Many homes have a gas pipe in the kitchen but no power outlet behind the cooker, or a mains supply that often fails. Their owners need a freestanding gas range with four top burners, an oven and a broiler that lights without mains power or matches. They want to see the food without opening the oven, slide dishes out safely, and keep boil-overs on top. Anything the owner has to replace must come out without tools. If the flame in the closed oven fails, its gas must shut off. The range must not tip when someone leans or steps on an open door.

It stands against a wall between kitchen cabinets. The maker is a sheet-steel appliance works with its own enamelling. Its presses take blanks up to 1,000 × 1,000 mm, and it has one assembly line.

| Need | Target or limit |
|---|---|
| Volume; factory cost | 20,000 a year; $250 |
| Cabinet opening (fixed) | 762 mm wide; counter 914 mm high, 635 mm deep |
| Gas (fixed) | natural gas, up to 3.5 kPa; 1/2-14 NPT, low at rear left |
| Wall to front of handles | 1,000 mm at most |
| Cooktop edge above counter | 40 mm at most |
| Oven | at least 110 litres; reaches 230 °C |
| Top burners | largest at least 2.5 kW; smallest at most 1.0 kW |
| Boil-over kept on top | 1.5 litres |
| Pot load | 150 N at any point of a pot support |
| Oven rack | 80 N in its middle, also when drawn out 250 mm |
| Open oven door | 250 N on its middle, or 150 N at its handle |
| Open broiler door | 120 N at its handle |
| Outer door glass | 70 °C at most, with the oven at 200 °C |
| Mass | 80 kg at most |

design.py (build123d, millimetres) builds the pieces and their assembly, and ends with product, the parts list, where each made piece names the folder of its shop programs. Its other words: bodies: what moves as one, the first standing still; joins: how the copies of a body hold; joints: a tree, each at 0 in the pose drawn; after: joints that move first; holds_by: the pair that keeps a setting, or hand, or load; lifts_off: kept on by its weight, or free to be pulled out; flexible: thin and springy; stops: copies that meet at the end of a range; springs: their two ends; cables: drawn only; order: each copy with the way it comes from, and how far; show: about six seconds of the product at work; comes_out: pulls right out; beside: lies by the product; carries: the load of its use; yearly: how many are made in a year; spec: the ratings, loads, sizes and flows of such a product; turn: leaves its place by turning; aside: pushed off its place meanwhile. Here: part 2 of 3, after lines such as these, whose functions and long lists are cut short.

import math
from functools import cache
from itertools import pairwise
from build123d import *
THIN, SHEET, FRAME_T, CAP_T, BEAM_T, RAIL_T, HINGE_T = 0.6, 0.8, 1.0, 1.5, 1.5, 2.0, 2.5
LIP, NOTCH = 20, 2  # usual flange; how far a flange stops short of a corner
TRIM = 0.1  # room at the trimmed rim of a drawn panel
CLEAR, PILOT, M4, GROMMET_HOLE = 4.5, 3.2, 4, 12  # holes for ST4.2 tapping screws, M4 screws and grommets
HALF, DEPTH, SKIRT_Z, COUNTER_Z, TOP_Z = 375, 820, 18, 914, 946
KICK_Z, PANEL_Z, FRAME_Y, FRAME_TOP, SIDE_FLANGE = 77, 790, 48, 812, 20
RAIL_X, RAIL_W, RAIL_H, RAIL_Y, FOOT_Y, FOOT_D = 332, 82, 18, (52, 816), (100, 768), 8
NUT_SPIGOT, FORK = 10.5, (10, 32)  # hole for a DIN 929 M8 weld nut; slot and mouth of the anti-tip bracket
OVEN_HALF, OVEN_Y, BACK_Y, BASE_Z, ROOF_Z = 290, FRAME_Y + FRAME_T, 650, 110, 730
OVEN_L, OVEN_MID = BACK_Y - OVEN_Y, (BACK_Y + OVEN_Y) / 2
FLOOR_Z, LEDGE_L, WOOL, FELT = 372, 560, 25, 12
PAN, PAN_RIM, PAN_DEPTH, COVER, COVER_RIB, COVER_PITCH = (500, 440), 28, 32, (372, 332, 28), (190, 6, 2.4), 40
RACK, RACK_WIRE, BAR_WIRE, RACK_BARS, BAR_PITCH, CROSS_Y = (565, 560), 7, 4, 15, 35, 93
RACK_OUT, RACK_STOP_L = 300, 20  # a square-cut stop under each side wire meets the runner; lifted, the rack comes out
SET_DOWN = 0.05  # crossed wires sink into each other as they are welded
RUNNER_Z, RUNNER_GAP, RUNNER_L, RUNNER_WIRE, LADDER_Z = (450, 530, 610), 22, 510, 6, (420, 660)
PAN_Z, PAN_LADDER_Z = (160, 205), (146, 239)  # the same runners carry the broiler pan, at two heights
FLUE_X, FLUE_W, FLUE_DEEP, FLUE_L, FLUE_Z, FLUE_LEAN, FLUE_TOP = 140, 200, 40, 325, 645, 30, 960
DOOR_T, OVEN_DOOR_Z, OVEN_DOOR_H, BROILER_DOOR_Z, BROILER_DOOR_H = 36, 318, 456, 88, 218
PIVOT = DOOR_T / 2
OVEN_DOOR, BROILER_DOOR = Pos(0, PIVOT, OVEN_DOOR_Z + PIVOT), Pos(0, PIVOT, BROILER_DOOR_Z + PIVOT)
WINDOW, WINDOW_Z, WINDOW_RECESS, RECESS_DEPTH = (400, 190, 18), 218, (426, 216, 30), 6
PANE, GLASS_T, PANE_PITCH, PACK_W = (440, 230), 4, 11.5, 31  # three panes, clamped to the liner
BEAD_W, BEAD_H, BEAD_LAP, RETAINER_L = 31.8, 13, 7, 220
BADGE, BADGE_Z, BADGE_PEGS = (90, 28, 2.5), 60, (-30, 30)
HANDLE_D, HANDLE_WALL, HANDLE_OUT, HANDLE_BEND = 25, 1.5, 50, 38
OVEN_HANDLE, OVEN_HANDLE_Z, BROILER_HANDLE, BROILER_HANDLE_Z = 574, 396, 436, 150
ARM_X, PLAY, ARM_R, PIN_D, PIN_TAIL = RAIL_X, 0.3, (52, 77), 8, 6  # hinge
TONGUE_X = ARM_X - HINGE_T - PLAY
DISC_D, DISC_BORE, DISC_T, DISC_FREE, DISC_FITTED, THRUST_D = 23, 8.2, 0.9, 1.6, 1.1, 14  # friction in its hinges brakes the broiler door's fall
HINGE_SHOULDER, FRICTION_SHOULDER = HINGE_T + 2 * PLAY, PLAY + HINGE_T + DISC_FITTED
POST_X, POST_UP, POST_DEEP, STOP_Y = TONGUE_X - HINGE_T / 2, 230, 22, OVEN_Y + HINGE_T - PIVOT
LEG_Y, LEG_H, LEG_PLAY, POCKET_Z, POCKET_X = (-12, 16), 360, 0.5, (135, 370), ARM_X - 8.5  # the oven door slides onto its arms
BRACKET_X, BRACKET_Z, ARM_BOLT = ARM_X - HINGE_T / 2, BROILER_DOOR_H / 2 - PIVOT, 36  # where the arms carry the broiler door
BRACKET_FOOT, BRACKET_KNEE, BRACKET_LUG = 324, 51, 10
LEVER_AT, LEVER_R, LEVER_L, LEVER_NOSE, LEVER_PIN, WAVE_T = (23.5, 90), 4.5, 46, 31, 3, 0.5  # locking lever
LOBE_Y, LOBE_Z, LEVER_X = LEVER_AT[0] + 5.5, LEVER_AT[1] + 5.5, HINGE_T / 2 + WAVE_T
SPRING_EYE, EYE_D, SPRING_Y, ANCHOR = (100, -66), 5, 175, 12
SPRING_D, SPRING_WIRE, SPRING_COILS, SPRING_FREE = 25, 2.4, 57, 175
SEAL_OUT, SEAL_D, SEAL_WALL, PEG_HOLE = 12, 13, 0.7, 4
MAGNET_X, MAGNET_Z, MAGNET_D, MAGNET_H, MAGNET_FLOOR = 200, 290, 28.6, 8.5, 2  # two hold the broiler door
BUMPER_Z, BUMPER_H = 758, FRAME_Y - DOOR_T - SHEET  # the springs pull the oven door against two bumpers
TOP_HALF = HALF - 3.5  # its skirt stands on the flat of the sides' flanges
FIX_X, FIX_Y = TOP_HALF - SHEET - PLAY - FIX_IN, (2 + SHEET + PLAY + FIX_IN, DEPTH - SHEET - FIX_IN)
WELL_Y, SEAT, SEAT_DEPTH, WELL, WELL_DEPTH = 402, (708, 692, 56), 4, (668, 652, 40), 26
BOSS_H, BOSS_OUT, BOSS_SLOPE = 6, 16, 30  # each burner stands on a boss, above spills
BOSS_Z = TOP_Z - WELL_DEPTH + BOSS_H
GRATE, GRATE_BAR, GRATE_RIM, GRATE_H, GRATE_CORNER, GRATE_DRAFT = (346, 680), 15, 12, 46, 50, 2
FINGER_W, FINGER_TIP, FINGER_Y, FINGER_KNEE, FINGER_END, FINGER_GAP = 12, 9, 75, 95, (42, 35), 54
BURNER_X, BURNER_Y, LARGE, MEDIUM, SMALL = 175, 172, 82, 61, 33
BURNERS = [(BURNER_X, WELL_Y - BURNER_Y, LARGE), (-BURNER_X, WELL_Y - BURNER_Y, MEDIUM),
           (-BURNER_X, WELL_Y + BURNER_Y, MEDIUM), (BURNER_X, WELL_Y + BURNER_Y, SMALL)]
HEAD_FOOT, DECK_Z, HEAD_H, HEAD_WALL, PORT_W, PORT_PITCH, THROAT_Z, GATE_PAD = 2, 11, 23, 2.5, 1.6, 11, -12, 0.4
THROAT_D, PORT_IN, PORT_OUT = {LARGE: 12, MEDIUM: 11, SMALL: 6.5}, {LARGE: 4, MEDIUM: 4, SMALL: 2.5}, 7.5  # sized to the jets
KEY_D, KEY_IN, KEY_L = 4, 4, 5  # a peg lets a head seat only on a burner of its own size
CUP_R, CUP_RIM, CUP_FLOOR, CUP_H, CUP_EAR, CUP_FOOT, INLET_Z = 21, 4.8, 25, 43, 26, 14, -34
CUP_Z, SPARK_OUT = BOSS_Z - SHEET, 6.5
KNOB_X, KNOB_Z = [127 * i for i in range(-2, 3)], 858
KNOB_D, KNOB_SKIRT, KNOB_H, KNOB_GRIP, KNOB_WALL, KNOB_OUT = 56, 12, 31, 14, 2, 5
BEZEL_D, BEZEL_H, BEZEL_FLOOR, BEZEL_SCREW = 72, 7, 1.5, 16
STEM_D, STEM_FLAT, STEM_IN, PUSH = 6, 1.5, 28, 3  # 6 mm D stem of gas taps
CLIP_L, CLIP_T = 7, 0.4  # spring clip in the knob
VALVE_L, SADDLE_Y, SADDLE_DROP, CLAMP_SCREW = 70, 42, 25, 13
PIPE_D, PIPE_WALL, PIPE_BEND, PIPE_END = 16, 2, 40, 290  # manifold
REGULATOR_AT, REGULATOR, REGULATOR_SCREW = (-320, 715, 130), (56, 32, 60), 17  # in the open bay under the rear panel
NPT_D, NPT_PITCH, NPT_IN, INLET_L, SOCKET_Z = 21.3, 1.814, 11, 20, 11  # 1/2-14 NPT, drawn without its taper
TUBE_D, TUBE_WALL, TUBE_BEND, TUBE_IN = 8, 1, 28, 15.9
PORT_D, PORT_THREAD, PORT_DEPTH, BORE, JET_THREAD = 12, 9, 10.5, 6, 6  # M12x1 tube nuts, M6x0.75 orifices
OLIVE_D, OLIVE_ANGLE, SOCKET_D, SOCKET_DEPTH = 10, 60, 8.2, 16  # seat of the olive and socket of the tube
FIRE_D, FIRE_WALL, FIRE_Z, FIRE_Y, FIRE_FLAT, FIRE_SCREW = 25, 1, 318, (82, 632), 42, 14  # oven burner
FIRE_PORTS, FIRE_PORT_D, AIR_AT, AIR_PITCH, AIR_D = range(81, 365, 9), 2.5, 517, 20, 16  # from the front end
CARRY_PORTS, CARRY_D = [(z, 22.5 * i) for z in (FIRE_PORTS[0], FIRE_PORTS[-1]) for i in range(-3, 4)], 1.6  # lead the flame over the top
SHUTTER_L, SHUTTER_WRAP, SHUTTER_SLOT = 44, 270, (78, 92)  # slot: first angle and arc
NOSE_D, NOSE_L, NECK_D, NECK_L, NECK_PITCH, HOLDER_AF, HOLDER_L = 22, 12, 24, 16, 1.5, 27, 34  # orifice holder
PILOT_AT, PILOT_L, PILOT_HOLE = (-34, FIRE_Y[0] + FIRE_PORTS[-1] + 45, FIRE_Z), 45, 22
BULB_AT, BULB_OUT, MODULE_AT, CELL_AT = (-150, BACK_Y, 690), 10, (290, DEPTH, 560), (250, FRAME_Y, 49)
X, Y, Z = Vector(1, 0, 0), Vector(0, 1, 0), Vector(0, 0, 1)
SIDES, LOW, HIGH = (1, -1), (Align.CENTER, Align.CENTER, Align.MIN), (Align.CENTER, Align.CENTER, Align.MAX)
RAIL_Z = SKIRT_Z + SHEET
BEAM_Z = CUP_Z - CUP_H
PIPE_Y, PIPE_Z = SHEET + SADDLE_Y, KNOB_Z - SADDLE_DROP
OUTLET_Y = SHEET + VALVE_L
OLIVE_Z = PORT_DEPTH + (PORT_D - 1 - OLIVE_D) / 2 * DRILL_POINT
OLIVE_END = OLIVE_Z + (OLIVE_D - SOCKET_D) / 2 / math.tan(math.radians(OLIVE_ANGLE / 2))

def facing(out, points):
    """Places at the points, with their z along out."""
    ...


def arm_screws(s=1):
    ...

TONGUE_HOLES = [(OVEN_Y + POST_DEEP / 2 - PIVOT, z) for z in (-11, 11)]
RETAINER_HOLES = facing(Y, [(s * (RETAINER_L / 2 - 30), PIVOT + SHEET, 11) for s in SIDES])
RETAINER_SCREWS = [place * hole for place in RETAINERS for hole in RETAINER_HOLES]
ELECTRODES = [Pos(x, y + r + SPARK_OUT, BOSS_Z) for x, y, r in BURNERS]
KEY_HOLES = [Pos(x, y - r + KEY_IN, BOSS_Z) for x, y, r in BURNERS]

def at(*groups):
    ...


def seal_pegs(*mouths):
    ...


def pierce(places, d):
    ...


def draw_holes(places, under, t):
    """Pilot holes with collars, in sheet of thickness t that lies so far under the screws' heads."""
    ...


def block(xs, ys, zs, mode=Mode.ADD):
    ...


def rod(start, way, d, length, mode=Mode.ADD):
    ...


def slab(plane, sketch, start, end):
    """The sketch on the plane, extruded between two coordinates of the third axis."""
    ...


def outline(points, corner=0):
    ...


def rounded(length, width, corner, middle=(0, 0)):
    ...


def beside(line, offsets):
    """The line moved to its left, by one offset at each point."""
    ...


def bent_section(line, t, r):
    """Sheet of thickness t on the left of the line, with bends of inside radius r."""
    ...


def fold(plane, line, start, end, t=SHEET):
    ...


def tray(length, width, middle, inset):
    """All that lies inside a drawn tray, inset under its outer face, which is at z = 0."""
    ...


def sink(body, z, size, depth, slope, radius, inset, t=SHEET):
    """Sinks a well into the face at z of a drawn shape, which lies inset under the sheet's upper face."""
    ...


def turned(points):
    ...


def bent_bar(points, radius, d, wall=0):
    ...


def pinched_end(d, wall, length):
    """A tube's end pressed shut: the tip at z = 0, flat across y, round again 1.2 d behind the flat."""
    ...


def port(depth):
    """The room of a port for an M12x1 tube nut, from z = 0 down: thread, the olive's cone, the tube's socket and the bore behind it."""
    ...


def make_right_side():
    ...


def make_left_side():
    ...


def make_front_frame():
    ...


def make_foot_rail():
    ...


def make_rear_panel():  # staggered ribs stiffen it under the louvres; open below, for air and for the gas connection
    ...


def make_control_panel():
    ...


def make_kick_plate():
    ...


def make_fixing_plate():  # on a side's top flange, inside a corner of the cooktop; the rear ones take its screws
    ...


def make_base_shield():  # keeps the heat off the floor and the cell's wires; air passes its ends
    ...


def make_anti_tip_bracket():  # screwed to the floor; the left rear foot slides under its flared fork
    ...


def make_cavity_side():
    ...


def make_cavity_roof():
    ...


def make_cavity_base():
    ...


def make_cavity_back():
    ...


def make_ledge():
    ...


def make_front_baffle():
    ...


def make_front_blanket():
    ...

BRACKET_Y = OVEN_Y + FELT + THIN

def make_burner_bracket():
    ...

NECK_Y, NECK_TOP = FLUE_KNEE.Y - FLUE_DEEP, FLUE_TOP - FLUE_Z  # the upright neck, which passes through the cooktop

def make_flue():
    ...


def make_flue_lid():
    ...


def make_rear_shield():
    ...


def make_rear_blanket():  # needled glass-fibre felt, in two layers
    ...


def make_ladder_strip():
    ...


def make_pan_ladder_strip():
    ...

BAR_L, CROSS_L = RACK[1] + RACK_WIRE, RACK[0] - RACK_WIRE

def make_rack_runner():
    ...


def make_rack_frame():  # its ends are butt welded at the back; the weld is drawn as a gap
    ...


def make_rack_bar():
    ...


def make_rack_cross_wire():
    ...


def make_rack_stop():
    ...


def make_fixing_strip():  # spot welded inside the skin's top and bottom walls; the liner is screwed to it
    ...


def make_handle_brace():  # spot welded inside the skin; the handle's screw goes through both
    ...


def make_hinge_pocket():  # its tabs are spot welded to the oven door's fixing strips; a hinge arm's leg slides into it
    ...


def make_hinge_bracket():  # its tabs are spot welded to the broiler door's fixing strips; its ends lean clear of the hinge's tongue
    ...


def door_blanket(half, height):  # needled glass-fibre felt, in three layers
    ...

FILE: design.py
def make_oven_blanket():
    with BuildPart() as part:
        door_blanket(POCKET_X, OVEN_DOOR_H)
        with Locations((0, 0, WINDOW_Z)):
            Box(PANE[0] + 2 * (BEAD_H - BEAD_LAP + SHEET), DOOR_T, PANE[1] + 2 * (BEAD_H - BEAD_LAP + SHEET), mode=Mode.SUBTRACT)
        with Locations(*RETAINER_SCREWS):
            Box(24, 24, 2 * DOOR_T, mode=Mode.SUBTRACT)
    return part.part


def make_broiler_blanket():
    with BuildPart() as part:
        door_blanket(POCKET_X, BROILER_DOOR_H)
    return part.part

def make_glass_retainer():  # screwed to the liner, it carries one edge of the panes and squeezes their bead
    with BuildPart() as part:
        add(fold(Plane.YZ, [(PIVOT - PACK_W, 1 - BEAD_H), (PIVOT - PACK_W, 0), (PIVOT, 0), (PIVOT, LIP)], -RETAINER_L / 2, RETAINER_L / 2))
        draw_holes(RETAINER_HOLES, SHEET, SHEET)
    return part.part


def bead_section():
    """The extruded bead that holds the three panes; v = 0 at their edges, and the glass lies toward +v."""
    with BuildSketch() as sketch:
        with Locations((0, BEAD_LAP)):
            Rectangle(BEAD_W, BEAD_H, align=(Align.CENTER, Align.MAX))
        with GridLocations(PANE_PITCH, 0, 3, 1):
            Rectangle(GLASS_T, BEAD_LAP, align=(Align.CENTER, Align.MIN), mode=Mode.SUBTRACT)
        with Locations(*[(s * PANE_PITCH / 2, BEAD_LAP - BEAD_H / 2) for s in SIDES]):
            Rectangle(PANE_PITCH - GLASS_T - 4, BEAD_H - 6, mode=Mode.SUBTRACT)
    return sketch.sketch


def glazing_bead(length):
    with BuildPart() as part:
        add(slab(Plane.YZ, bead_section(), -length, length))
        for s in SIDES:
            split(bisect_by=Plane((s * length / 2, 0, 0), z_dir=(s, 0, 1)), keep=Keep.BOTTOM)
    return part.part


def make_long_bead():
    return glazing_bead(PANE[0])


def make_short_bead():
    return glazing_bead(PANE[1])


def handle_path(span):
    return [(-span / 2, 0, 0), (-span / 2, -HANDLE_OUT, 0), (span / 2, -HANDLE_OUT, 0), (span / 2, 0, 0)]


def make_oven_handle():
    return bent_bar(handle_path(OVEN_HANDLE), HANDLE_BEND, HANDLE_D, HANDLE_WALL)


def make_broiler_handle():
    return bent_bar(handle_path(BROILER_HANDLE), HANDLE_BEND, HANDLE_D, HANDLE_WALL)


def make_badge():
    with BuildPart() as part:
        with BuildSketch():
            RectangleRounded(*BADGE[:2], 4)
        extrude(amount=BADGE[2], taper=5)
        with BuildSketch(Plane.XY.offset(BADGE[2])):
            RectangleRounded(BADGE[0] - 6, BADGE[1] - 6, 2)
        extrude(amount=-0.6, taper=20, mode=Mode.SUBTRACT)
        with Locations(*[(x, 0) for x in BADGE_PEGS]):  # pegs for push-on clips
            Cone(1.4, 1.5, 5, align=HIGH)
    return part.part


def quadrant():
    """A quadrant round a door's pivot, whose finger meets the hinge post when the door is level."""
    with BuildSketch() as sketch:
        Circle(ARM_R[1])
        Circle(ARM_R[0], mode=Mode.SUBTRACT)
        add(outline([(0, -STOP_Y - 5), (100, -STOP_Y - 5), (100, 100), (0, 100)]), mode=Mode.INTERSECT)
        add(rounded(38, 16, 2, (69, -STOP_Y - 8)))
    return sketch.sketch


def make_oven_hinge_arm():
    """A pointed leg for the door's pocket, a lobe for the locking lever and a lug for the spring."""
    front, back = LEG_Y
    with BuildPart() as part:
        with BuildSketch(Plane.YZ):
            add(quadrant())
            add(outline([(front, front), (back, front), (back, LEG_H - 30), (back - 10, LEG_H), (front + 10, LEG_H), (front, LEG_H - 30)], 4))
            add(outline([(0, ARM_R[0] + 4), (LOBE_Y, ARM_R[0] + 4), (LOBE_Y, LOBE_Z), (0, LOBE_Z)], 4))
            SlotArc(Edge.make_line((76, -STOP_Y - 10), SPRING_EYE), 14)
            for centre, d in (((0, 0), PIN_D + 0.2), (SPRING_EYE, EYE_D), (LEVER_AT, LEVER_PIN + 0.1)):
                with Locations(centre):
                    Circle(d / 2, mode=Mode.SUBTRACT)
        extrude(amount=HINGE_T / 2, both=True)
    return part.part


def make_broiler_hinge_arm():
    top = BRACKET_Z + ARM_BOLT + 9
    with BuildPart() as part:
        with BuildSketch(Plane.YZ):
            add(quadrant())
            add(rounded(24, top + 12, 8, (0, top / 2 - 6)))
            for s in SIDES:  # a fork that sets it on the bracket's lug
                add(rounded(9, 6, 1.5, (-12, BRACKET_Z + s * (BRACKET_LUG / 2 + PLAY + 3))))
            Circle(PIN_D / 2 + 0.1, mode=Mode.SUBTRACT)
        extrude(amount=HINGE_T / 2, both=True)
        pierce([Pos(-ARM_X, 0) * p for p in arm_screws()], CLEAR)
    return part.part


LEVER_UP = 180 + math.degrees(math.atan2(*LEVER_AT) - math.asin((ARM_R[1] + LEVER_R) / math.hypot(*LEVER_AT)))  # its tab then lies on the quadrant


def make_locking_lever():
    """Down, its undercut nose holds the door on the arm. Raised, it frees the door and props the arm against the frame, at about 20 degrees."""
    r, edge, tip = LEVER_R, LEVER_R - 2 * BEAM_T, -LEVER_R - 8
    with BuildPart() as part:
        with BuildSketch(Plane.YZ):
            Circle(r)
            add(outline([(-r, 0), (edge, 0), (edge, LEVER_L), (-r, LEVER_L), (-r, LEVER_NOSE + 7), (tip, LEVER_NOSE + 5), (tip, LEVER_NOSE - 2.2), (-r, LEVER_NOSE)]))
            Circle(LEVER_PIN / 2 + 0.05, mode=Mode.SUBTRACT)
        extrude(amount=BEAM_T)
        add(fold(Plane.XY, [(BEAM_T, 0), (BEAM_T, r), (-12, r)], LEVER_L / 2, LEVER_L, BEAM_T))
    return part.part


def make_hinge_tongue():
    with BuildPart() as part:
        add(slab(Plane.YZ, outline([(-10, -10), (31, -10), (31, -20), (51, -20), (51, 20), (31, 20), (-10, 10)], 4), -HINGE_T / 2, HINGE_T / 2))
        pierce(facing(X, [(0, 0, 0)]), PIN_TAIL + 0.1)
        pierce(facing(X, [(0, y, z) for y, z in TONGUE_HOLES]), CLEAR)
    return part.part


def rivet_profile(shoulder, tail):
    return [(0, shoulder + 2), (6, shoulder + 2), (6, shoulder), (PIN_D / 2, shoulder), (PIN_D / 2, 0), (PIN_TAIL / 2, 0), *tail]


RIVET_HEAD = (4.2, 1.6)  # radius and height of the staked end


def staked_rivet(shoulder):
    r, low = RIVET_HEAD[0], -HINGE_T - RIVET_HEAD[1]
    return turned(rivet_profile(shoulder, [(PIN_TAIL / 2, -HINGE_T), (r, -HINGE_T), (r, low), (0, low)]))


def make_hinge_rivet():
    return staked_rivet(HINGE_SHOULDER)


def make_friction_rivet():  # its shoulder sets the squeeze of the disc spring under its head
    return staked_rivet(FRICTION_SHOULDER)


def make_right_hinge_post():
    """A channel that is spot welded to the frame along its whole height; where its front flange turns outward, the arms stop against it."""
    oven, broiler, web, back = OVEN_DOOR.position.Z, BROILER_DOOR.position.Z, POST_X - HINGE_T, OVEN_Y + POST_DEEP
    ends, middle = (broiler - 24, oven + POST_UP), back - POST_DEEP / 2
    with BuildPart() as part:
        add(fold(Plane.XY, [(POST_X, OVEN_Y + 2 * HINGE_T), (POST_X, back), (POST_X - 15, back)], *ends, HINGE_T))
        for low, high in ((ends[0], broiler + 71), (oven - 77, oven + 71)):
            add(fold(Plane.XY, [(POST_X - 16, OVEN_Y), (POST_X, OVEN_Y), (POST_X, middle)], low, high, HINGE_T))
        for low, high in ((broiler + 74, oven - 80), (oven + 74, ends[1])):
            add(fold(Plane.XY, [(web, middle), (web, OVEN_Y), (web + 27, OVEN_Y)], low, high, HINGE_T))
        pierce(at("right hinge"), M4)
    return part.part


def make_left_hinge_post():
    return mirror(make_right_hinge_post(), Plane.YZ)


def make_magnet_spacer():  # the 0.2 mm left between magnet and door is taken by the enamel
    return ring(20, CLEAR, 0, HINGE_T)


def make_spring_anchor():
    with BuildPart() as part:
        add(fold(Plane.XZ, [(-RAIL_T / 2, 1.5 * ANCHOR), (-RAIL_T / 2, 0), (ANCHOR + 7, 0)], -ANCHOR / 2, ANCHOR / 2, RAIL_T))
        fillet(part.edges().filter_by(Axis.X).group_by(Axis.Z)[-1], 5)
        pierce(facing(X, [ANCHOR * Z]), EYE_D)
        pierce([ANCHOR * X], CLEAR)
    return part.part


def spring_ends(s):
    """Where the hooks lie in the eyes of the anchor and of the hinge arm."""
    low, top = Vector(s * ARM_X, SPRING_Y, RAIL_Z + RAIL_T + ANCHOR), OVEN_DOOR.position + (s * ARM_X, *SPRING_EYE)
    play = (top - low).normalized() * ((EYE_D - SPRING_WIRE) / 2 - 0.15)
    return low + play, top - play


SPRING_FITTED = round((spring_ends(1)[1] - spring_ends(1)[0]).length, 1)


def make_door_spring():
    with BuildPart() as part:
        Cylinder(SPRING_D / 2, SPRING_FITTED, align=LOW)
        Cylinder(SPRING_D / 2 - SPRING_WIRE, SPRING_FITTED, align=LOW, mode=Mode.SUBTRACT)
    return part.part


# ---------------------------------------------------------------- cooktop

@cache
def cooktop_form(inset):
    """All that lies under the cooktop's upper face (inset 0) or its lower face; the origin is the middle of the well, on top."""
    seated = sink(tray(2 * TOP_HALF, DEPTH - 2, (0, DEPTH / 2 + 1 - WELL_Y), inset), 0, SEAT, SEAT_DEPTH, 45, 2.4, inset)
    run, shrink = BOSS_H / math.tan(math.radians(BOSS_SLOPE)), inset * math.tan(math.radians(BOSS_SLOPE / 2))
    with BuildPart() as part:
        add(sink(seated, -SEAT_DEPTH, WELL, WELL_DEPTH - SEAT_DEPTH, 45, 5, inset))
        for x, y, r in BURNERS:
            with Locations((x, y - WELL_Y, -WELL_DEPTH - inset)):
                Cone(r + BOSS_OUT + run - shrink, r + BOSS_OUT - shrink, BOSS_H, align=LOW)
            foot, top = part.faces(Select.LAST).filter_by(GeomType.CONE).edges().filter_by(GeomType.CIRCLE).sort_by(Axis.Z)
            fillet(top, 5 + SHEET - inset)
            fillet(foot, 5 + inset)
    return part.part


COOKTOP = Pos(0, WELL_Y, TOP_Z)
COOKTOP_HOLES = [(COOKTOP.inverse() * p, d) for places, d in (([Pos(x, y, BOSS_Z) for x, y, _ in BURNERS], 2 * CUP_R + 1.5), (ELECTRODES, 7.6), (KEY_HOLES, KEY_D + 1.5),
                                                              (at("cup", "guard", "cover low"), CLEAR)) for p in places]
FLUE_SLOT, FLUE_SLOT_AT = (FLUE_W + 3, FLUE_DEEP + 3, 2), (FLUE_X, BACK_Y + THIN + NECK_Y + FLUE_DEEP / 2 - WELL_Y)


def make_cooktop():
    with BuildPart() as part:
        add(cooktop_form(0))
        add(cooktop_form(SHEET), mode=Mode.SUBTRACT)
        split(bisect_by=Plane.XY.offset(COUNTER_Z + TRIM - TOP_Z))
        for place, d in COOKTOP_HOLES:
            pierce([place], d)
        with BuildSketch():
            with Locations(FLUE_SLOT_AT):
                RectangleRounded(*FLUE_SLOT)
        extrude(amount=-SHEET, mode=Mode.SUBTRACT)
    return part.part

def make_burner_beam():  # carries two burner cups from side to side
    drop, half, rise = HALF - SIDE_FLANGE - 3, 26, COUNTER_Z + BEAM_T - BEAM_Z
    with BuildPart() as part:
        add(fold(Plane.XZ, [(HALF - 6, rise), (drop, rise), (drop, 0), (-drop, 0), (-drop, rise), (6 - HALF, rise)], 4 - half, half - 4, BEAM_T))
        add(fold(Plane.YZ, [(half, -15), (half, 0), (-half, 0), (-half, -15)], 5 - drop, drop - 5, BEAM_T))
        pierce([(s * BURNER_X, CUP_FOOT, 0) for s in SIDES] + [(p.position.X, 0, rise) for p in at("beam")], CLEAR)
    return part.part

def finger(line, widths, both_ends=False):
    """A bar that arches up from the grate's frame at x = 0 and follows the line in plan."""
    lean, reach, foot, under = GRATE_H * math.tan(math.radians(GRATE_DRAFT)), line[-1][0], GRATE_BAR / 2 - 1.5, GRATE_H - 13
    path = [(-GRATE_BAR, 0), *line[:-1], (reach + (GRATE_BAR if both_ends else 0), line[-1][1])]
    with BuildSketch() as plan:
        add(outline(beside(path, [-w / 2 for w in widths]) + beside(path, [w / 2 for w in widths])[::-1]))
        for knee in line[:-1]:
            fillet(plan.vertices().sort_by_distance(knee)[:2], 25)
    with BuildSketch() as side:
        end = reach + (0 if both_ends else 6)
        add(outline([(-foot, 0), (foot, 0), (foot + 1, under), *([(end, under)] if both_ends else [(reach / 2, under), (end, under + 7)]), (end, GRATE_H), (lean - foot, GRATE_H)]))
        fillet(side.vertices().sort_by_distance((lean - foot, GRATE_H))[0], 26)
        fillet(side.vertices().sort_by_distance((foot + 1, under))[0], 16)
    with BuildPart() as part:
        extrude(plan.sketch, GRATE_H + 1, taper=GRATE_DRAFT)
        add(slab(Plane.XZ, side.sketch, -100, 100), mode=Mode.INTERSECT)
        arch = part.faces().filter_by(GeomType.CYLINDER).filter_by(lambda f: f.normal_at().Z > 0.3)
        fillet(arch.edges().filter_by(GeomType.LINE, reverse=True), 2.4)
        if both_ends:
            mirror(about=Plane.YZ.offset(reach))
    return part.part


def make_grate():  # the right one; turned round it is the left one
    bar_x, bar_y = (GRATE[0] - GRATE_BAR) / 2, (GRATE[1] - GRATE_BAR) / 2
    crook = [(bar_x - FINGER_KNEE, 0), (bar_x - FINGER_END[0], FINGER_END[1] - FINGER_Y)]
    with BuildSketch() as frame:
        for inset, mode in ((0, Mode.ADD), (GRATE_BAR, Mode.SUBTRACT)):
            with BuildSketch(mode=mode) as edge:
                Rectangle(GRATE[0] - 2 * inset, GRATE[1] - 2 * inset)
                inner, outer = edge.vertices().group_by(Axis.X)
                fillet(outer, GRATE_CORNER - inset)
                fillet(inner, 5)
    with BuildPart() as quarter:
        with Locations((-bar_x, BURNER_Y + FINGER_Y)):
            add(finger(crook, (FINGER_W, FINGER_W, FINGER_TIP)))
        mirror(about=Plane.XZ.offset(-BURNER_Y))
        mirror(about=Plane.YZ)
        with Locations(Pos(0, bar_y) * Rot(0, 0, -90)):
            add(finger([(bar_y - BURNER_Y - FINGER_GAP, 0)], (FINGER_W, FINGER_TIP)))
        with BuildSketch(Plane.XZ):  # half of the spine, which crosses the middle bar
            with Locations((0, GRATE_H)):
                Trapezoid(FINGER_W - 2, 12, 90 - GRATE_DRAFT, align=(Align.CENTER, Align.MAX))
        with BuildSketch(Plane.XZ.offset(FINGER_GAP - BURNER_Y)):
            with Locations((0, GRATE_H)):
                Trapezoid(FINGER_TIP - 2, 6, 90 - GRATE_DRAFT, align=(Align.CENTER, Align.MAX))
        loft()
    with BuildPart() as part:
        extrude(frame.sketch, GRATE_RIM, taper=GRATE_DRAFT)
        fillet(part.edges().group_by(Axis.Z)[-1], 1.5)
        add([quarter.part, mirror(quarter.part, Plane.XZ, mode=Mode.PRIVATE)])
        with Locations((-bar_x, 0)):
            add(finger([(bar_x, 0)], (FINGER_W, FINGER_W), both_ends=True))
    return part.part


def cup_casting():
    """The origin lies under the cooktop; the gas comes in from -y."""
    with BuildPart() as part:
        add(turned([(0, -CUP_FLOOR - HEAD_WALL), (CUP_R - 0.7, -CUP_FLOOR - HEAD_WALL), (CUP_R, 0), (CUP_R - 0.2, CUP_RIM), (0, CUP_RIM)]))
        for width, ys, depth in ((19, (-CUP_R - 1, -7), CUP_H), (13, (-10, 7), -INLET_Z + 6)):  # ribs round the port and its bore
            with BuildSketch():
                add(rounded(width, ys[1] - ys[0], 2, (0, sum(ys) / 2)))
            extrude(amount=-depth, taper=1)
        with BuildSketch():
            RectangleRounded(2 * CUP_EAR + 9, 9, 1.5)
        extrude(amount=-10, taper=2)
        Cone(CUP_R + 3.8, CUP_R + 4, HEAD_WALL, align=HIGH)  # the screws draw this flange against the cooktop
        with Locations((0, CUP_FOOT, -CUP_H)):
            Cone(4, 4.5, CUP_H - CUP_FLOOR - 1, align=LOW)
        add(turned([(0, -CUP_FLOOR), (CUP_R - 4.5, -CUP_FLOOR), (CUP_R - 3.3, 1.2 - CUP_FLOOR), (CUP_R - 2.3, CUP_RIM), (0, CUP_RIM)]), mode=Mode.SUBTRACT)
        with Locations((CUP_EAR, 0, -10), (-CUP_EAR, 0, -10)):  # cored for tapping screws
            Cone(1.5, 1.75, 10, align=LOW, mode=Mode.SUBTRACT)
        with Locations((0, CUP_FOOT, -CUP_H)):
            Cone(1.75, 1.5, 11, align=LOW, mode=Mode.SUBTRACT)
    return part.part


CUP_PORT = Plane((0, -CUP_R - 0.5, INLET_Z), z_dir=-Y)
CUP_BORE = CUP_R + 2.5


def make_burner_cup():
    with BuildPart() as part:
        add(cup_casting())
        add(CUP_PORT * port(CUP_BORE), mode=Mode.SUBTRACT)
        rod((0, 0, -CUP_FLOOR), -Z, JET_THREAD, -INLET_Z - CUP_FLOOR, Mode.SUBTRACT)
    return part.part


def burner_head(r):
    """A mixing throat, a deck and a crown of flame ports; air comes in under the skirt. The origin lies on the cooktop."""
    rim, deck, throat = CUP_RIM - SHEET, DECK_Z + HEAD_WALL, THROAT_D[r] / 2
    with BuildPart() as flame_port:  # its floor falls outward, to come out under the cap's rim
        add(slab(Plane.YZ, outline([(0.2 - PORT_W / 2, -PORT_OUT), (PORT_W / 2 - 0.2, -PORT_OUT), (PORT_W / 2 + 0.2, 0), (-PORT_W / 2 - 0.2, 0)]), -1, 7))
        split(bisect_by=Plane((0, 0, -PORT_IN[r]), z_dir=(PORT_OUT - PORT_IN[r], 0, 4)))
    with BuildPart() as part:
        add(turned([(0, THROAT_Z), (throat + 2, THROAT_Z), (throat + 4.3, DECK_Z), (r - HEAD_WALL - 0.7, DECK_Z), (r - HEAD_WALL, HEAD_FOOT), (r, HEAD_FOOT), (r - 1, HEAD_H - 3),
                    (r - 3.5, HEAD_H), (r - 5.5, HEAD_H), (r - 6, deck), (0, deck)]))
        for reach, z in ((CUP_R + 0.5, rim), (CUP_R - 2.2, 0)):  # ribs that stand on the cup's rim and centre in its bore
            with BuildSketch(Plane.XY.offset(DECK_Z)):
                with PolarLocations((reach + throat + 1.5) / 2, 3):
                    Rectangle(reach - throat - 1.5, 3.2)
            extrude(amount=z - DECK_Z, taper=3)
        with Locations((KEY_IN - r, 0, -KEY_L)):
            Cone(KEY_D / 2 - 0.3, KEY_D / 2 + 0.4, KEY_L + DECK_Z, align=LOW)
        block((r - 2, r), (-GATE_PAD * r / 2, GATE_PAD * r / 2), (HEAD_FOOT, HEAD_FOOT + 2))  # where the gate is trimmed, at the back
        add(turned([(0, THROAT_Z), (throat, THROAT_Z), (throat + 2, deck), (0, deck)]), mode=Mode.SUBTRACT)
        with Locations((0, 0, HEAD_H)):
            with PolarLocations(r - 5.5, round(2 * math.pi * r / PORT_PITCH)):
                add(flame_port.part, mode=Mode.SUBTRACT)
    return part.part


def make_large_head():
    return burner_head(LARGE)


def make_medium_head():
    return burner_head(MEDIUM)


def make_small_head():
    return burner_head(SMALL)


CAP_RIM, CAP_CROWNS = 4, {LARGE: (45, 4), MEDIUM: (46, 1.5), SMALL: (22, 1)}  # raised middle: radius, height


def burner_cap(r, rim=CAP_RIM):
    crown, h = CAP_CROWNS[r]
    with BuildPart() as part:
        with BuildSketch(Plane.XZ):
            add(bent_section([(0, h), (crown - 6, h), (crown, 0), (r - 0.3, 0), (r - 0.3, -rim)], CAP_T, 2 * CAP_T))
        revolve(axis=Axis.Z)
    return part.part


def make_large_cap():
    return burner_cap(LARGE)


def make_medium_cap():
    return burner_cap(MEDIUM)


def make_small_cap():
    return burner_cap(SMALL)


# ---------------------------------------------------------------- controls and gas

def stem_section(play=0):
    with BuildSketch() as sketch:
        Circle(STEM_D / 2 + play)
        with Locations((0, STEM_FLAT + play)):
            Rectangle(STEM_D, STEM_D, align=(Align.CENTER, Align.MIN), mode=Mode.SUBTRACT)
    return sketch.sketch


def make_knob():
    r, wall = KNOB_D / 2, KNOB_WALL
    with BuildPart() as part:
        Cone(r, r - 1.5, KNOB_SKIRT, align=LOW)
        fillet(part.edges().group_by(Axis.Z)[-1], 2)
        with BuildSketch(Plane.XY.offset(KNOB_SKIRT - 4)):
            RectangleRounded(KNOB_GRIP + 0.5, KNOB_D - 4.6, 4)
        extrude(amount=KNOB_H - KNOB_SKIRT + 4, taper=3)
        fillet(part.edges().group_by(Axis.Z)[-1], 2.5)
        Cone(r - wall, r - wall - 1.2, KNOB_SKIRT - wall, align=LOW, mode=Mode.SUBTRACT)
        with BuildSketch(Plane.XY.offset(KNOB_SKIRT - wall)):  # the grip is cored on both sides of the hub
            with GridLocations(0, 28.5, 1, 2):
                RectangleRounded(KNOB_GRIP - 2 * wall, 17.5, 2.5)
        extrude(amount=KNOB_H - KNOB_SKIRT - 0.4, taper=3, mode=Mode.SUBTRACT)
        with Locations((0, 0, 4)):
            Cone(5.2, 5.4, KNOB_SKIRT - wall - 4, align=LOW)
        with BuildSketch(Plane.XY.offset(STEM_IN)):  # seat of the spring clip, which grips the stem
            add(stem_section(CLIP_T))
        extrude(amount=-CLIP_L, mode=Mode.SUBTRACT)
        Cone(STEM_D / 2 + 2 * CLIP_T, STEM_D / 2 + CLIP_T + 0.1, STEM_IN - CLIP_L, align=LOW, mode=Mode.SUBTRACT)  # lead-in to the seat
    return part.part


def make_bezel():
    r, well = BEZEL_D / 2, KNOB_D / 2 + 1
    with BuildPart() as part:
        add(turned([(5, 0), (r, 0), (r - 0.3, 2), (well + 3, BEZEL_H), (well + 0.5, BEZEL_H), (well, BEZEL_FLOOR), (5.1, BEZEL_FLOOR)]))
        fillet(part.edges().filter_by(GeomType.CIRCLE).filter_by(lambda e: e.radius > 10 and e.center().Z > 1), 0.8)
        with Locations((BEZEL_SCREW, 0), (-BEZEL_SCREW, 0)):
            Cone(CLEAR / 2, CLEAR / 2 + 0.1, BEZEL_FLOOR, align=LOW, mode=Mode.SUBTRACT)
    return part.part


PIPE_PATH = [(PIPE_END, PIPE_Y, PIPE_Z), (REGULATOR_AT[0], PIPE_Y, PIPE_Z), (*REGULATOR_AT[:2], PIPE_Z), Vector(REGULATOR_AT) + (REGULATOR[2] / 2 + SOCKET_Z) * Z]


def make_manifold():
    with BuildPart() as part:
        add(bent_bar(PIPE_PATH, PIPE_BEND, PIPE_D, PIPE_WALL))
        for x in KNOB_X:
            rod((x, PIPE_Y, PIPE_Z), Z, 5, PIPE_D, Mode.SUBTRACT)
    return part.part


def make_manifold_cap():  # welded all round on the pipe's end, and leak tested, before plating
    with BuildPart() as part:
        Cylinder(PIPE_D / 2, PIPE_WALL, align=LOW)
    return part.part


def make_regulator_bracket():
    x, y, z = REGULATOR_AT
    back, foot, half = x - REGULATOR[0] / 2 - HINGE_T, RAIL_Z + RAIL_T, REGULATOR_SCREW + 10
    with BuildPart() as part:
        add(fold(Plane.XZ, [(back, z + half), (back, foot), (10 - RAIL_X, foot)], y - half, y + half, HINGE_T))
        pierce(at("regulator", "regulator foot"), CLEAR)
    return part.part


def make_valve_clamp():
    with BuildPart() as part:
        add(slab(Plane.XY, rounded(16, 2 * CLAMP_SCREW + 14, 4), -RAIL_T, 0))
        pierce([(0, s * CLAMP_SCREW, 0) for s in SIDES], CLEAR)
    return part.part


def tube_jog(knob, burner):
    """Sideways step and length from a valve's outlet to its cup's port."""
    x, y, _ = burner
    return Vector(x - knob, 0, CUP_Z + INLET_Z - KNOB_Z), y + CUP_PORT.origin.Y - OUTLET_Y + 2 * TUBE_IN


TUBES = list(zip((KNOB_X[3], KNOB_X[1], KNOB_X[0], KNOB_X[4]), BURNERS))


def tube_path(knob, burner):
    step, length = tube_jog(knob, burner)
    return [(0, 0, 0), (0, length - 55 - step.length, 0), (step.length, length - 55, 0), (step.length, length, 0)]


def make_front_tube():
    return bent_bar(tube_path(*TUBES[0]), TUBE_BEND, TUBE_D, TUBE_WALL)


def make_rear_tube():
    return bent_bar(tube_path(*TUBES[3]), TUBE_BEND, TUBE_D, TUBE_WALL)


HOLDER_Y = BACK_Y + THIN
OVEN_TUBE_PATH = [(0, OUTLET_Y - TUBE_IN, KNOB_Z), (0, BACK_Y + 90, KNOB_Z), (0, BACK_Y + 90, FIRE_Z), (0, HOLDER_Y + HOLDER_L - TUBE_IN, FIRE_Z)]


def make_oven_tube():
    return bent_bar(OVEN_TUBE_PATH, TUBE_BEND, TUBE_D, TUBE_WALL)


RELIEF_D, RELIEF_W, JET_DEPTH, JET_Z = 21.7, 3, 9, -NECK_L - NOSE_L


def make_orifice_holder():
    """The hexagon stands out behind the rear shield, for a backing spanner. The M24x1.5 neck (z < 0) goes through the cavity's back; the nose carries the oven burner."""
    nose, neck = NOSE_D / 2, NECK_D / 2
    with BuildPart() as part:
        add(hexagon(HOLDER_AF, 0, HOLDER_L))
        add(turned([(0, JET_Z), (nose - 1, JET_Z), (nose, JET_Z + 1), (nose, -NECK_L), (neck, -NECK_L + neck - nose), (neck, -RELIEF_W), (RELIEF_D / 2, -RELIEF_W), (RELIEF_D / 2, 0), (0, 0)]))
        add(Pos(0, 0, HOLDER_L) * port(HOLDER_L - JET_Z - JET_DEPTH), mode=Mode.SUBTRACT)
        rod(JET_Z * Z, Z, JET_THREAD, JET_DEPTH, Mode.SUBTRACT)
    return part.part


def make_oven_burner():
    """Along z from its flat front end; +y is up."""
    length, neck = FIRE_Y[1] - FIRE_Y[0], FIRE_FLAT + 1.2 * FIRE_D
    with BuildPart() as part:
        rod(Z * neck, Z, FIRE_D, length - neck)
        rod(Z * neck, Z, FIRE_D - 2 * FIRE_WALL, length - neck, Mode.SUBTRACT)
        add(pinched_end(FIRE_D, FIRE_WALL, FIRE_FLAT))
        with Locations(*facing(X, [Z * z for z in FIRE_PORTS])):
            Cylinder(FIRE_PORT_D / 2, 2 * FIRE_D, mode=Mode.SUBTRACT)
        for z, angle in CARRY_PORTS:
            rod(Z * z, Y.rotate(Axis.Z, angle), CARRY_D, FIRE_D, Mode.SUBTRACT)
        for s in SIDES:
            rod(Z * (AIR_AT + s * AIR_PITCH / 2), -Y, AIR_D, FIRE_D, Mode.SUBTRACT)
        rod(Z * AIR_AT, Y, PILOT, FIRE_D, Mode.SUBTRACT)
        pierce(facing(Y, [Z * FIRE_SCREW]), CLEAR)
    return part.part


def make_pilot_bracket():  # TIG welded round the oven burner
    with BuildPart() as part:
        add(slab(Plane.XZ, rounded(88, 40, 6, (-24, FIRE_Z)), PILOT_AT[1], PILOT_AT[1] + BEAM_T))
        pierce(facing(Y, [(0, PILOT_AT[1], FIRE_Z)]), FIRE_D + 0.2)
        pierce(facing(Y, [PILOT_AT]), PILOT_HOLE)
        pierce(at("pilot"), CLEAR)
    return part.part


def make_air_shutter():  # its gap lies over the burner's air holes; the lock screw sits in the slot
    with BuildPart() as part:
        for start, arc, length, mode in ((90 - SHUTTER_WRAP / 2, SHUTTER_WRAP, SHUTTER_L, Mode.ADD), (*SHUTTER_SLOT, CLEAR, Mode.SUBTRACT)):
            with BuildSketch(Plane.XZ.rotated((0, 0, start))):
                with Locations((FIRE_D / 2 + SHEET / 2, 0)):
                    Rectangle(SHEET, length)
            revolve(axis=Axis.Z, revolution_arc=arc, mode=mode)
    return part.part


# ---------------------------------------------------------------- bought parts

def pan_screw(d, length, point):
    return turned([(0, -length), (d / 2 - point / 2, -length), (d / 2, point - length), (d / 2, 0), (0.95 * d, 0), (0.95 * d, 0.45 * d), (0.6 * d, 0.78 * d), (0, 0.78 * d)])


def hexagon(across, low, high):
    with BuildPart() as part:
        with BuildSketch(Plane.XY.offset(low)):
            RegularPolygon(across / 2, 6, major_radius=False)
        extrude(amount=high - low)
    return part.part


def ring(outer, inner, low, high):
    return turned([(inner / 2, low), (outer / 2, low), (outer / 2, high), (inner / 2, high)])


def make_disc_spring():  # drawn as fitted, pressed down from DISC_FREE
    inner, outer = DISC_BORE / 2, DISC_D / 2
    return turned([(inner, DISC_FITTED - DISC_T), (outer, 0), (outer, DISC_T), (inner, DISC_FITTED)])


LEVER_GRIP = HINGE_T + WAVE_T + BEAM_T


def make_solid_rivet(d, grip):
    with BuildPart() as part:
        with BuildSketch(Plane.XZ):
            with BuildLine():
                Polyline((0.875 * d, 0), (d / 2, 0), (d / 2, -grip), (0.875 * d, -grip))
                RadiusArc((0.875 * d, -grip), (0, -grip - 0.6 * d), 0.94 * d)
                Line((0, -grip - 0.6 * d), (0, 0.6 * d))
                RadiusArc((0, 0.6 * d), (0.875 * d, 0), 0.94 * d)
            make_face()
        revolve(axis=Axis.Z)
    return part.part


def make_tube_nut():
    with BuildPart() as part:
        add([hexagon(14, 1, 7), ring(PORT_D, TUBE_D, -8, 1)])
        add(turned([(0, -8), (OLIVE_D / 2, -8), (OLIVE_D / 2, -OLIVE_Z), (SOCKET_D / 2, -OLIVE_END), (0, -OLIVE_END)]))  # its olive
        Cylinder(TUBE_D / 2, 2 * SOCKET_DEPTH, mode=Mode.SUBTRACT)
    return part.part


def make_orifice(bore):
    with BuildPart() as part:
        add(hexagon(7, 0, 5))
        Cylinder(JET_THREAD / 2, 4.5, align=HIGH)
        Cylinder(bore / 2, 10, mode=Mode.SUBTRACT)
        rod(3 * Z, -Z, 3.2, 8, Mode.SUBTRACT)
    return part.part


def make_nut(d, across, height, flange=0, spigot=0):
    with BuildPart() as part:
        add(hexagon(across, 0, height))
        if flange:
            Cylinder(flange / 2, 1, align=LOW)
        if spigot:
            Cylinder(spigot / 2, 0.9, align=HIGH)
        Cylinder(d / 2, 2 * height, mode=Mode.SUBTRACT)
    return part.part


PLUG_D, PLUG_Y, SWITCH_TABS = 12, (22, 50), [Vector(x, 14, 26) for x in (-5, 5)]


def make_valve(thermostat=False):
    """The origin lies behind the control panel. The ignition switch sits on top, the saddle with its gasket below."""
    with BuildPart() as part:
        rod((0, 0, 0), Y, 20, VALVE_L)
        block((-22, 22), (0, 6), (-6, 6))
        block((-9, 9), (SADDLE_Y - 19, SADDLE_Y + 19), (0.2 - SADDLE_DROP - PIPE_D / 2, -3))
        block((-10, 10), (8, 20), (5, 20))
        for tab in SWITCH_TABS:
            block((tab.X - 0.4, tab.X + 0.4), (tab.Y - 2.4, tab.Y + 2.4), (20, tab.Z))
        if thermostat:  # bellows, safety magnet and pilot outlet
            block((-26, 0), (26, 62), (-12, 18))
        add(slab(Plane.YZ, rounded(PIPE_D, 2 * PIPE_D, PIPE_D / 2 - 0.01, (SADDLE_Y, -SADDLE_DROP - PIPE_D / 2)), -10, 10), mode=Mode.SUBTRACT)
        rod((0, 0, 0), Y, STEM_D + 0.1, PLUG_Y[0], Mode.SUBTRACT)
        rod(Y * PLUG_Y[0], Y, PLUG_D + 0.1, PLUG_Y[1] - PLUG_Y[0] + PUSH, Mode.SUBTRACT)
        rod(Y * SADDLE_Y, -Z, 5, SADDLE_DROP, Mode.SUBTRACT)
        add(Plane(Y * VALVE_L, z_dir=Y) * port(VALVE_L - PLUG_Y[1] - PUSH), mode=Mode.SUBTRACT)
        for s in SIDES:
            rod((s * BEZEL_SCREW, 0, 0), Y, 4, 6, Mode.SUBTRACT)
            rod((0, SADDLE_Y + s * CLAMP_SCREW, -SADDLE_DROP - PIPE_D / 2), Z, 4, 11, Mode.SUBTRACT)
    return part.part


def make_valve_stem():
    with BuildPart() as part:
        add(slab(Plane.XZ, stem_section(), -SHEET - KNOB_OUT - STEM_IN, -5))
        rod(-5 * Y, Y, STEM_D, PLUG_Y[0] + 5)
        rod(Y * PLUG_Y[0], Y, PLUG_D, PLUG_Y[1] - PLUG_Y[0])
        block((-PLUG_D, 0), (SADDLE_Y - 6, SADDLE_Y + 3), (0, PLUG_D), Mode.SUBTRACT)
        rod(Y * (SADDLE_Y - 6), Y, BORE, PLUG_Y[1], Mode.SUBTRACT)
    return part.part


def make_knob_clip():
    return slab(Plane.XY, stem_section(CLIP_T) - stem_section(), STEM_IN - CLIP_L, STEM_IN)


INLET, OUTLET = X * (REGULATOR[0] / 2 + INLET_L), Z * REGULATOR[2] / 2

def make_regulator():
    """The inlet, with its hexagon for a backing spanner, faces the open bay; the conversion cap faces the rear."""
    with BuildPart() as part:
        Box(*REGULATOR)
        rod(Y * REGULATOR[1] / 2, Y, 54, 10)
        rod(Y * REGULATOR[1] / 2, Y, 22, 28)
        add(Plane(INLET, Z, X) * hexagon(30, -INLET_L, 0))
        for mouth in (INLET, OUTLET):
            rod(mouth, -mouth, NPT_D, NPT_IN + 4, Mode.SUBTRACT)
            rod(mouth, -mouth, 12, mouth.length + 6, Mode.SUBTRACT)
        for place in at("regulator"):
            rod(place.position - REGULATOR_AT, X, M4, 12, Mode.SUBTRACT)
    return part.part


def make_regulator_connector():  # its nut swages an olive onto the manifold, at any angle
    with BuildPart() as part:
        add([ring(NPT_D, 12, -NPT_IN, SOCKET_Z + 2), hexagon(24, 4, SOCKET_Z), hexagon(27, SOCKET_Z + 2, SOCKET_Z + 20)])
        Cylinder(6, 80, mode=Mode.SUBTRACT)
        rod(SOCKET_Z * Z, Z, PIPE_D, 20, Mode.SUBTRACT)
    return part.part

def make_electrode():
    with BuildPart() as part:
        add(turned([(0, -28), (1, -28), (1, -22), (3.5, -22), (3.5, -4), (4.3, -SHEET), (3.5, -SHEET), (3.5, 0), (5, 0), (5, 2), (3.5, 2), (3.5, 12), (1, 12), (1, 18), (0, 18)]))
        rod(17 * Z, -Y, 1.6, 3.3)
    return part.part


def make_pilot():  # pilot jet, thermocouple and electrode on one bracket
    with BuildPart() as part:
        block((-32, 14), (-2, 0), (-17, 17))
        for x, z, d in ((4, 0, 8), (-4, 6, 6), (-4, -6, 6)):
            rod((x, 8, z), -Y, d, PILOT_L + 11)
            rod((x, -PILOT_L, z), X, 3, 13 - x)
        pierce([Pos(-Vector(PILOT_AT)) * p for p in at("pilot")], CLEAR)
    return part.part


def make_sensing_bulb():  # it passes the hole in the cavity's back end first, and is then laid into its clip
    with BuildPart() as part:
        rod((-70, -BULB_OUT, 0), X, 5, 140)
    return part.part


def make_bulb_clip():
    jaw = 2.3
    with BuildPart() as part:
        block((-8, 8), (-THIN, 0), (-21, jaw))
        for s in SIDES:
            block((-8, 8), (-BULB_OUT - 2, 0), (s * jaw, s * (jaw + THIN)))
        add(make_sensing_bulb(), mode=Mode.SUBTRACT)
        pierce(facing(Y, [-14 * Z]), CLEAR)
    return part.part


MODULE_PINS = [Vector(9 * i - 31.5, -15, 26) for i in range(8)]


def make_spark_module():
    with BuildPart() as part:
        block((-36, 36), (-30, 0), (-20, 20))
        block((-49, 49), (-2, 0), (-8, 8))
        for pin in MODULE_PINS:
            rod(pin, -Z, 3, 6)
        pierce(facing(Y, [(s * 42, 0, 0) for s in SIDES]), CLEAR)
    return part.part


CELL_D, CELL_L = 34.2, 61.5  # IEC LR20


def make_cell_holder():
    with BuildPart() as part:
        block((-35, 35), (-27, 0), (-19, 19))
        block((-49, 49), (-2, 0), (-8, 8))
        rod((-CELL_L / 2, -19, 0), X, CELL_D, CELL_L, Mode.SUBTRACT)
        pierce(facing(Y, [(s * 42, 0, 0) for s in SIDES]), CLEAR)
    return part.part


def make_levelling_foot():
    with BuildPart() as part:
        add(hexagon(27, 0, 11))
        rod(11 * Z, Z, FOOT_D, 35)
    return part.part


def barb():
    """Snaps into the front frame, whose face lies at z = 0."""
    r, behind = PEG_HOLE / 2, -FRAME_T - 0.3
    return turned([(0, 0), (r - 0.1, 0), (r - 0.1, behind), (r + 0.5, behind), (1, -5), (0, -5)])


def make_door_seal(mouth, closed):
    """A round, thin-walled silicone tube on a narrow foot, with four barbed hooks; y = 0 on the front frame."""
    x, middle, height = OVEN_HALF + SEAL_OUT, sum(mouth) / 2, mouth[1] - mouth[0] + 2 * SEAL_OUT
    with BuildPart() as part:
        with BuildSketch(Plane((x, -SEAL_D / 2, middle))):
            Circle(SEAL_D / 2)
            with Locations((0, SEAL_D / 2)):
                Rectangle(6, 2, align=(Align.CENTER, Align.MAX))
            Circle(SEAL_D / 2 - SEAL_WALL, mode=Mode.SUBTRACT)
        sweep(path=Plane.XZ * rounded(2 * x, height, 20, (0, middle)).wire())
        if not closed:
            split(bisect_by=Plane.XY.offset(mouth[0] + 8))
        with Locations(*facing(-Y, [(u, 0, z) for u, z in seal_pegs(mouth)])):
            add(barb())
    return part.part


def make_door_bumper():
    with BuildPart() as part:
        Cone(7, 6, BUMPER_H, align=LOW)
        add(barb())
    return part.part


def make_magnet():
    r = MAGNET_D / 2
    return turned([(CLEAR / 2, 0), (r, 0), (r, MAGNET_H), (5, MAGNET_H), (5, MAGNET_FLOOR), (CLEAR / 2, MAGNET_FLOOR)])


def make_grommet(bore, t):
    r = GROMMET_HOLE / 2
    return turned([(bore / 2, 2), (r + 2, 2), (r + 2, 0), (r, 0), (r, -t), (r + 1, -t), (r, -t - 2), (bore / 2, -t - 2)])


def make_pane():
    with BuildPart() as part:
        Box(PANE[0], GLASS_T, PANE[1])
    return part.part


def make_cavity_wool():
    half, top = OVEN_HALF + 2 * THIN, ROOF_Z + THIN
    return slab(Plane.XZ, bent_section([(-half, BASE_Z), (-half, top), (half, top), (half, BASE_Z)], WOOL, 0.5), OVEN_Y + NOTCH, BACK_Y - NOTCH)


if __name__ == "__main__":
    cavity_side, ledge, rail, foot, beam = make_cavity_side(), make_ledge(), make_foot_rail(), make_levelling_foot(), make_burner_beam()
    strip, pan_strip, runner = make_ladder_strip(), make_pan_ladder_strip(), make_rack_runner()
    rack_frame, rack_bar, cross_wire, rack_stop = make_rack_frame(), make_rack_bar(), make_rack_cross_wire(), make_rack_stop()
    lever, pocket, brace, retainer, fixing_plate = make_locking_lever(), make_hinge_pocket(), make_handle_brace(), make_glass_retainer(), make_fixing_plate()
    oven_arm, broiler_arm, tongue, rivet, spring = make_oven_hinge_arm(), make_broiler_hinge_arm(), make_hinge_tongue(), make_hinge_rivet(), make_door_spring()
    hinge_bracket, friction_rivet, disc_spring, thrust_washer = make_hinge_bracket(), make_friction_rivet(), make_disc_spring(), ring(THRUST_D, PIN_D + 0.1, 0, PLAY)
    fixing_strip, pane, long_bead, short_bead, magnet, anchor = make_fixing_strip(), make_pane(), make_long_bead(), make_short_bead(), make_magnet(), make_spring_anchor()
    grate, cup, medium_head, medium_cap, electrode = make_grate(), make_burner_cup(), make_medium_head(), make_medium_cap(), make_electrode()
    knob, knob_clip, bezel, valve, stem, clamp = make_knob(), make_knob_clip(), make_bezel(), make_valve(), make_valve_stem(), make_valve_clamp()
    front_tube, rear_tube, tube_nut, medium_orifice = make_front_tube(), make_rear_tube(), make_tube_nut(), make_orifice(1.35)
    rear_blanket, oven_blanket, broiler_blanket = make_rear_blanket(), make_oven_blanket(), make_broiler_blanket()
    screw, m4, hinge_screw, m6 = pan_screw(4.2, 9.5, 3.4), pan_screw(M4, 8, 0.5), pan_screw(M4, 10, 0.5), pan_screw(6, 10, 0.6)
    flange_nut, foot_nut = make_nut(M4, 7, 4.65, flange=10), make_nut(FOOT_D, 14, 6.5, spigot=NUT_SPIGOT - 0.1)
    insert, push_clip = ring(HANDLE_D - 2 * HANDLE_WALL, 6, -11, 0), ring(10, 2.9, 0, 1)
    spacer, bumper, wave_washer, lever_rivet = make_magnet_spacer(), make_door_bumper(), ring(7, 3.2, 0, WAVE_T), make_solid_rivet(LEVER_PIN, LEVER_GRIP)

    walls = [Pos(s * OVEN_HALF, OVEN_MID) * Rot(0, 0, 90 - 90 * s) for s in SIDES]
    racks = [Pos(0, BACK_Y - BAR_L / 2, z + (RUNNER_WIRE + RACK_WIRE) / 2) for z in (*RUNNER_Z[:2], PAN_Z[1])]  # the third is the pan's carrier
    bar_z, bowl = (RACK_WIRE + BAR_WIRE) / 2 - SET_DOWN, [size / 2 - PAN_RIM for size in PAN]
    stop_y = OVEN_MID - (RUNNER_L - RUNNER_WIRE - RACK_STOP_L - BAR_L) / 2 + RACK_OUT - BACK_Y
    pan = racks[2] * Pos(0, 0, bar_z + BAR_WIRE / 2)
    doors = (OVEN_DOOR, BROILER_DOOR)
    pivots = [Pos(s * (TONGUE_X + HINGE_T / 2), 0) * Rot(0, 90 * s, 0) for s in SIDES]
    window = OVEN_DOOR * Pos(0, PIVOT - PACK_W / 2, WINDOW_Z)
    levers = [OVEN_DOOR * Pos(s * ARM_X + LEVER_X, *LEVER_AT) for s in SIDES]
    corners = [(-FIX_X, FIX_Y[0]), (FIX_X, FIX_Y[0]), (FIX_X, FIX_Y[1]), (-FIX_X, FIX_Y[1])]
    handles = ((OVEN_DOOR, OVEN_HANDLE, OVEN_HANDLE_Z), (BROILER_DOOR, BROILER_HANDLE, BROILER_HANDLE_Z))
    cups = [Pos(x, y, CUP_Z) for x, y, _ in BURNERS]
    heads = [Pos(x, y, BOSS_Z) * Rot(0, 0, 90) for x, y, _ in BURNERS]
    taps = [Pos(x, SHEET, KNOB_Z) for x, _ in TUBES]
    oven_tap = Pos(0, SHEET, KNOB_Z)
    tubes = [Location(Plane((x, OUTLET_Y - TUBE_IN, KNOB_Z), step := tube_jog(x, burner)[0], step.cross(Y))) for x, burner in TUBES]
    holder = Location(Plane((0, HOLDER_Y, FIRE_Z), z_dir=Y))
    fire = Location(Plane((0, FIRE_Y[0], FIRE_Z), -X, Y))
    flue = Pos(FLUE_X, BACK_Y + THIN, FLUE_Z)
    front = Rot(90, 0, 0)
    knobs = [tap * Pos(0, -SHEET - KNOB_OUT, 0) * front for tap in (*taps, oven_tap)]

    assembly = Compound(children=[
        Location() * make_front_frame(),  # Front frame-1
        *[wall * cavity_side for wall in walls],  # Cavity side
        Pos(0, OVEN_MID, ROOF_Z) * make_cavity_roof(),  # Cavity roof-1
        Pos(0, OVEN_MID, BASE_Z) * make_cavity_base(),  # Cavity base-1
        Location() * make_cavity_back(),  # Cavity back-1
        *[wall * Pos(0, 0, FLOOR_Z) * ledge for wall in walls],  # Ledge
        Location() * make_front_baffle(),  # Front baffle-1
        Location() * make_front_blanket(),  # Front blanket-1
        Pos(0, BRACKET_Y, FIRE_Z - FIRE_WALL) * make_burner_bracket(),  # Burner bracket-1
        flue * make_flue(),  # Flue-1
        flue * make_flue_lid(),  # Flue lid-1
        Location() * make_right_hinge_post(),  # Right hinge post-1
        Location() * make_left_hinge_post(),  # Left hinge post-1
        *[Pos(s * RAIL_X, 0, RAIL_Z) * rail for s in SIDES],  # Foot rail
        *[Pos(s * RAIL_X, y) * foot for s in SIDES for y in FOOT_Y],  # Levelling foot
        *[Pos(s * RAIL_X, y, RAIL_Z + RAIL_T) * foot_nut for s in SIDES for y in FOOT_Y],  # Foot nut
        Pos(-RAIL_X, FOOT_Y[1]) * make_anti_tip_bracket(),  # Anti-tip bracket-1
        Location() * make_base_shield(),  # Base shield-1
        Location() * make_cavity_wool(),  # Cavity wool-1
        *[Pos(0, i * FELT) * rear_blanket for i in range(2)],  # Rear blanket
        Location() * make_rear_shield(),  # Rear shield-1
        Location() * make_right_side(),  # Right side-1
        Location() * make_left_side(),  # Left side-1
        Location() * make_rear_panel(),  # Rear panel-1
        Location() * make_control_panel(),  # Control panel-1
        Location() * make_kick_plate(),  # Kick plate-1
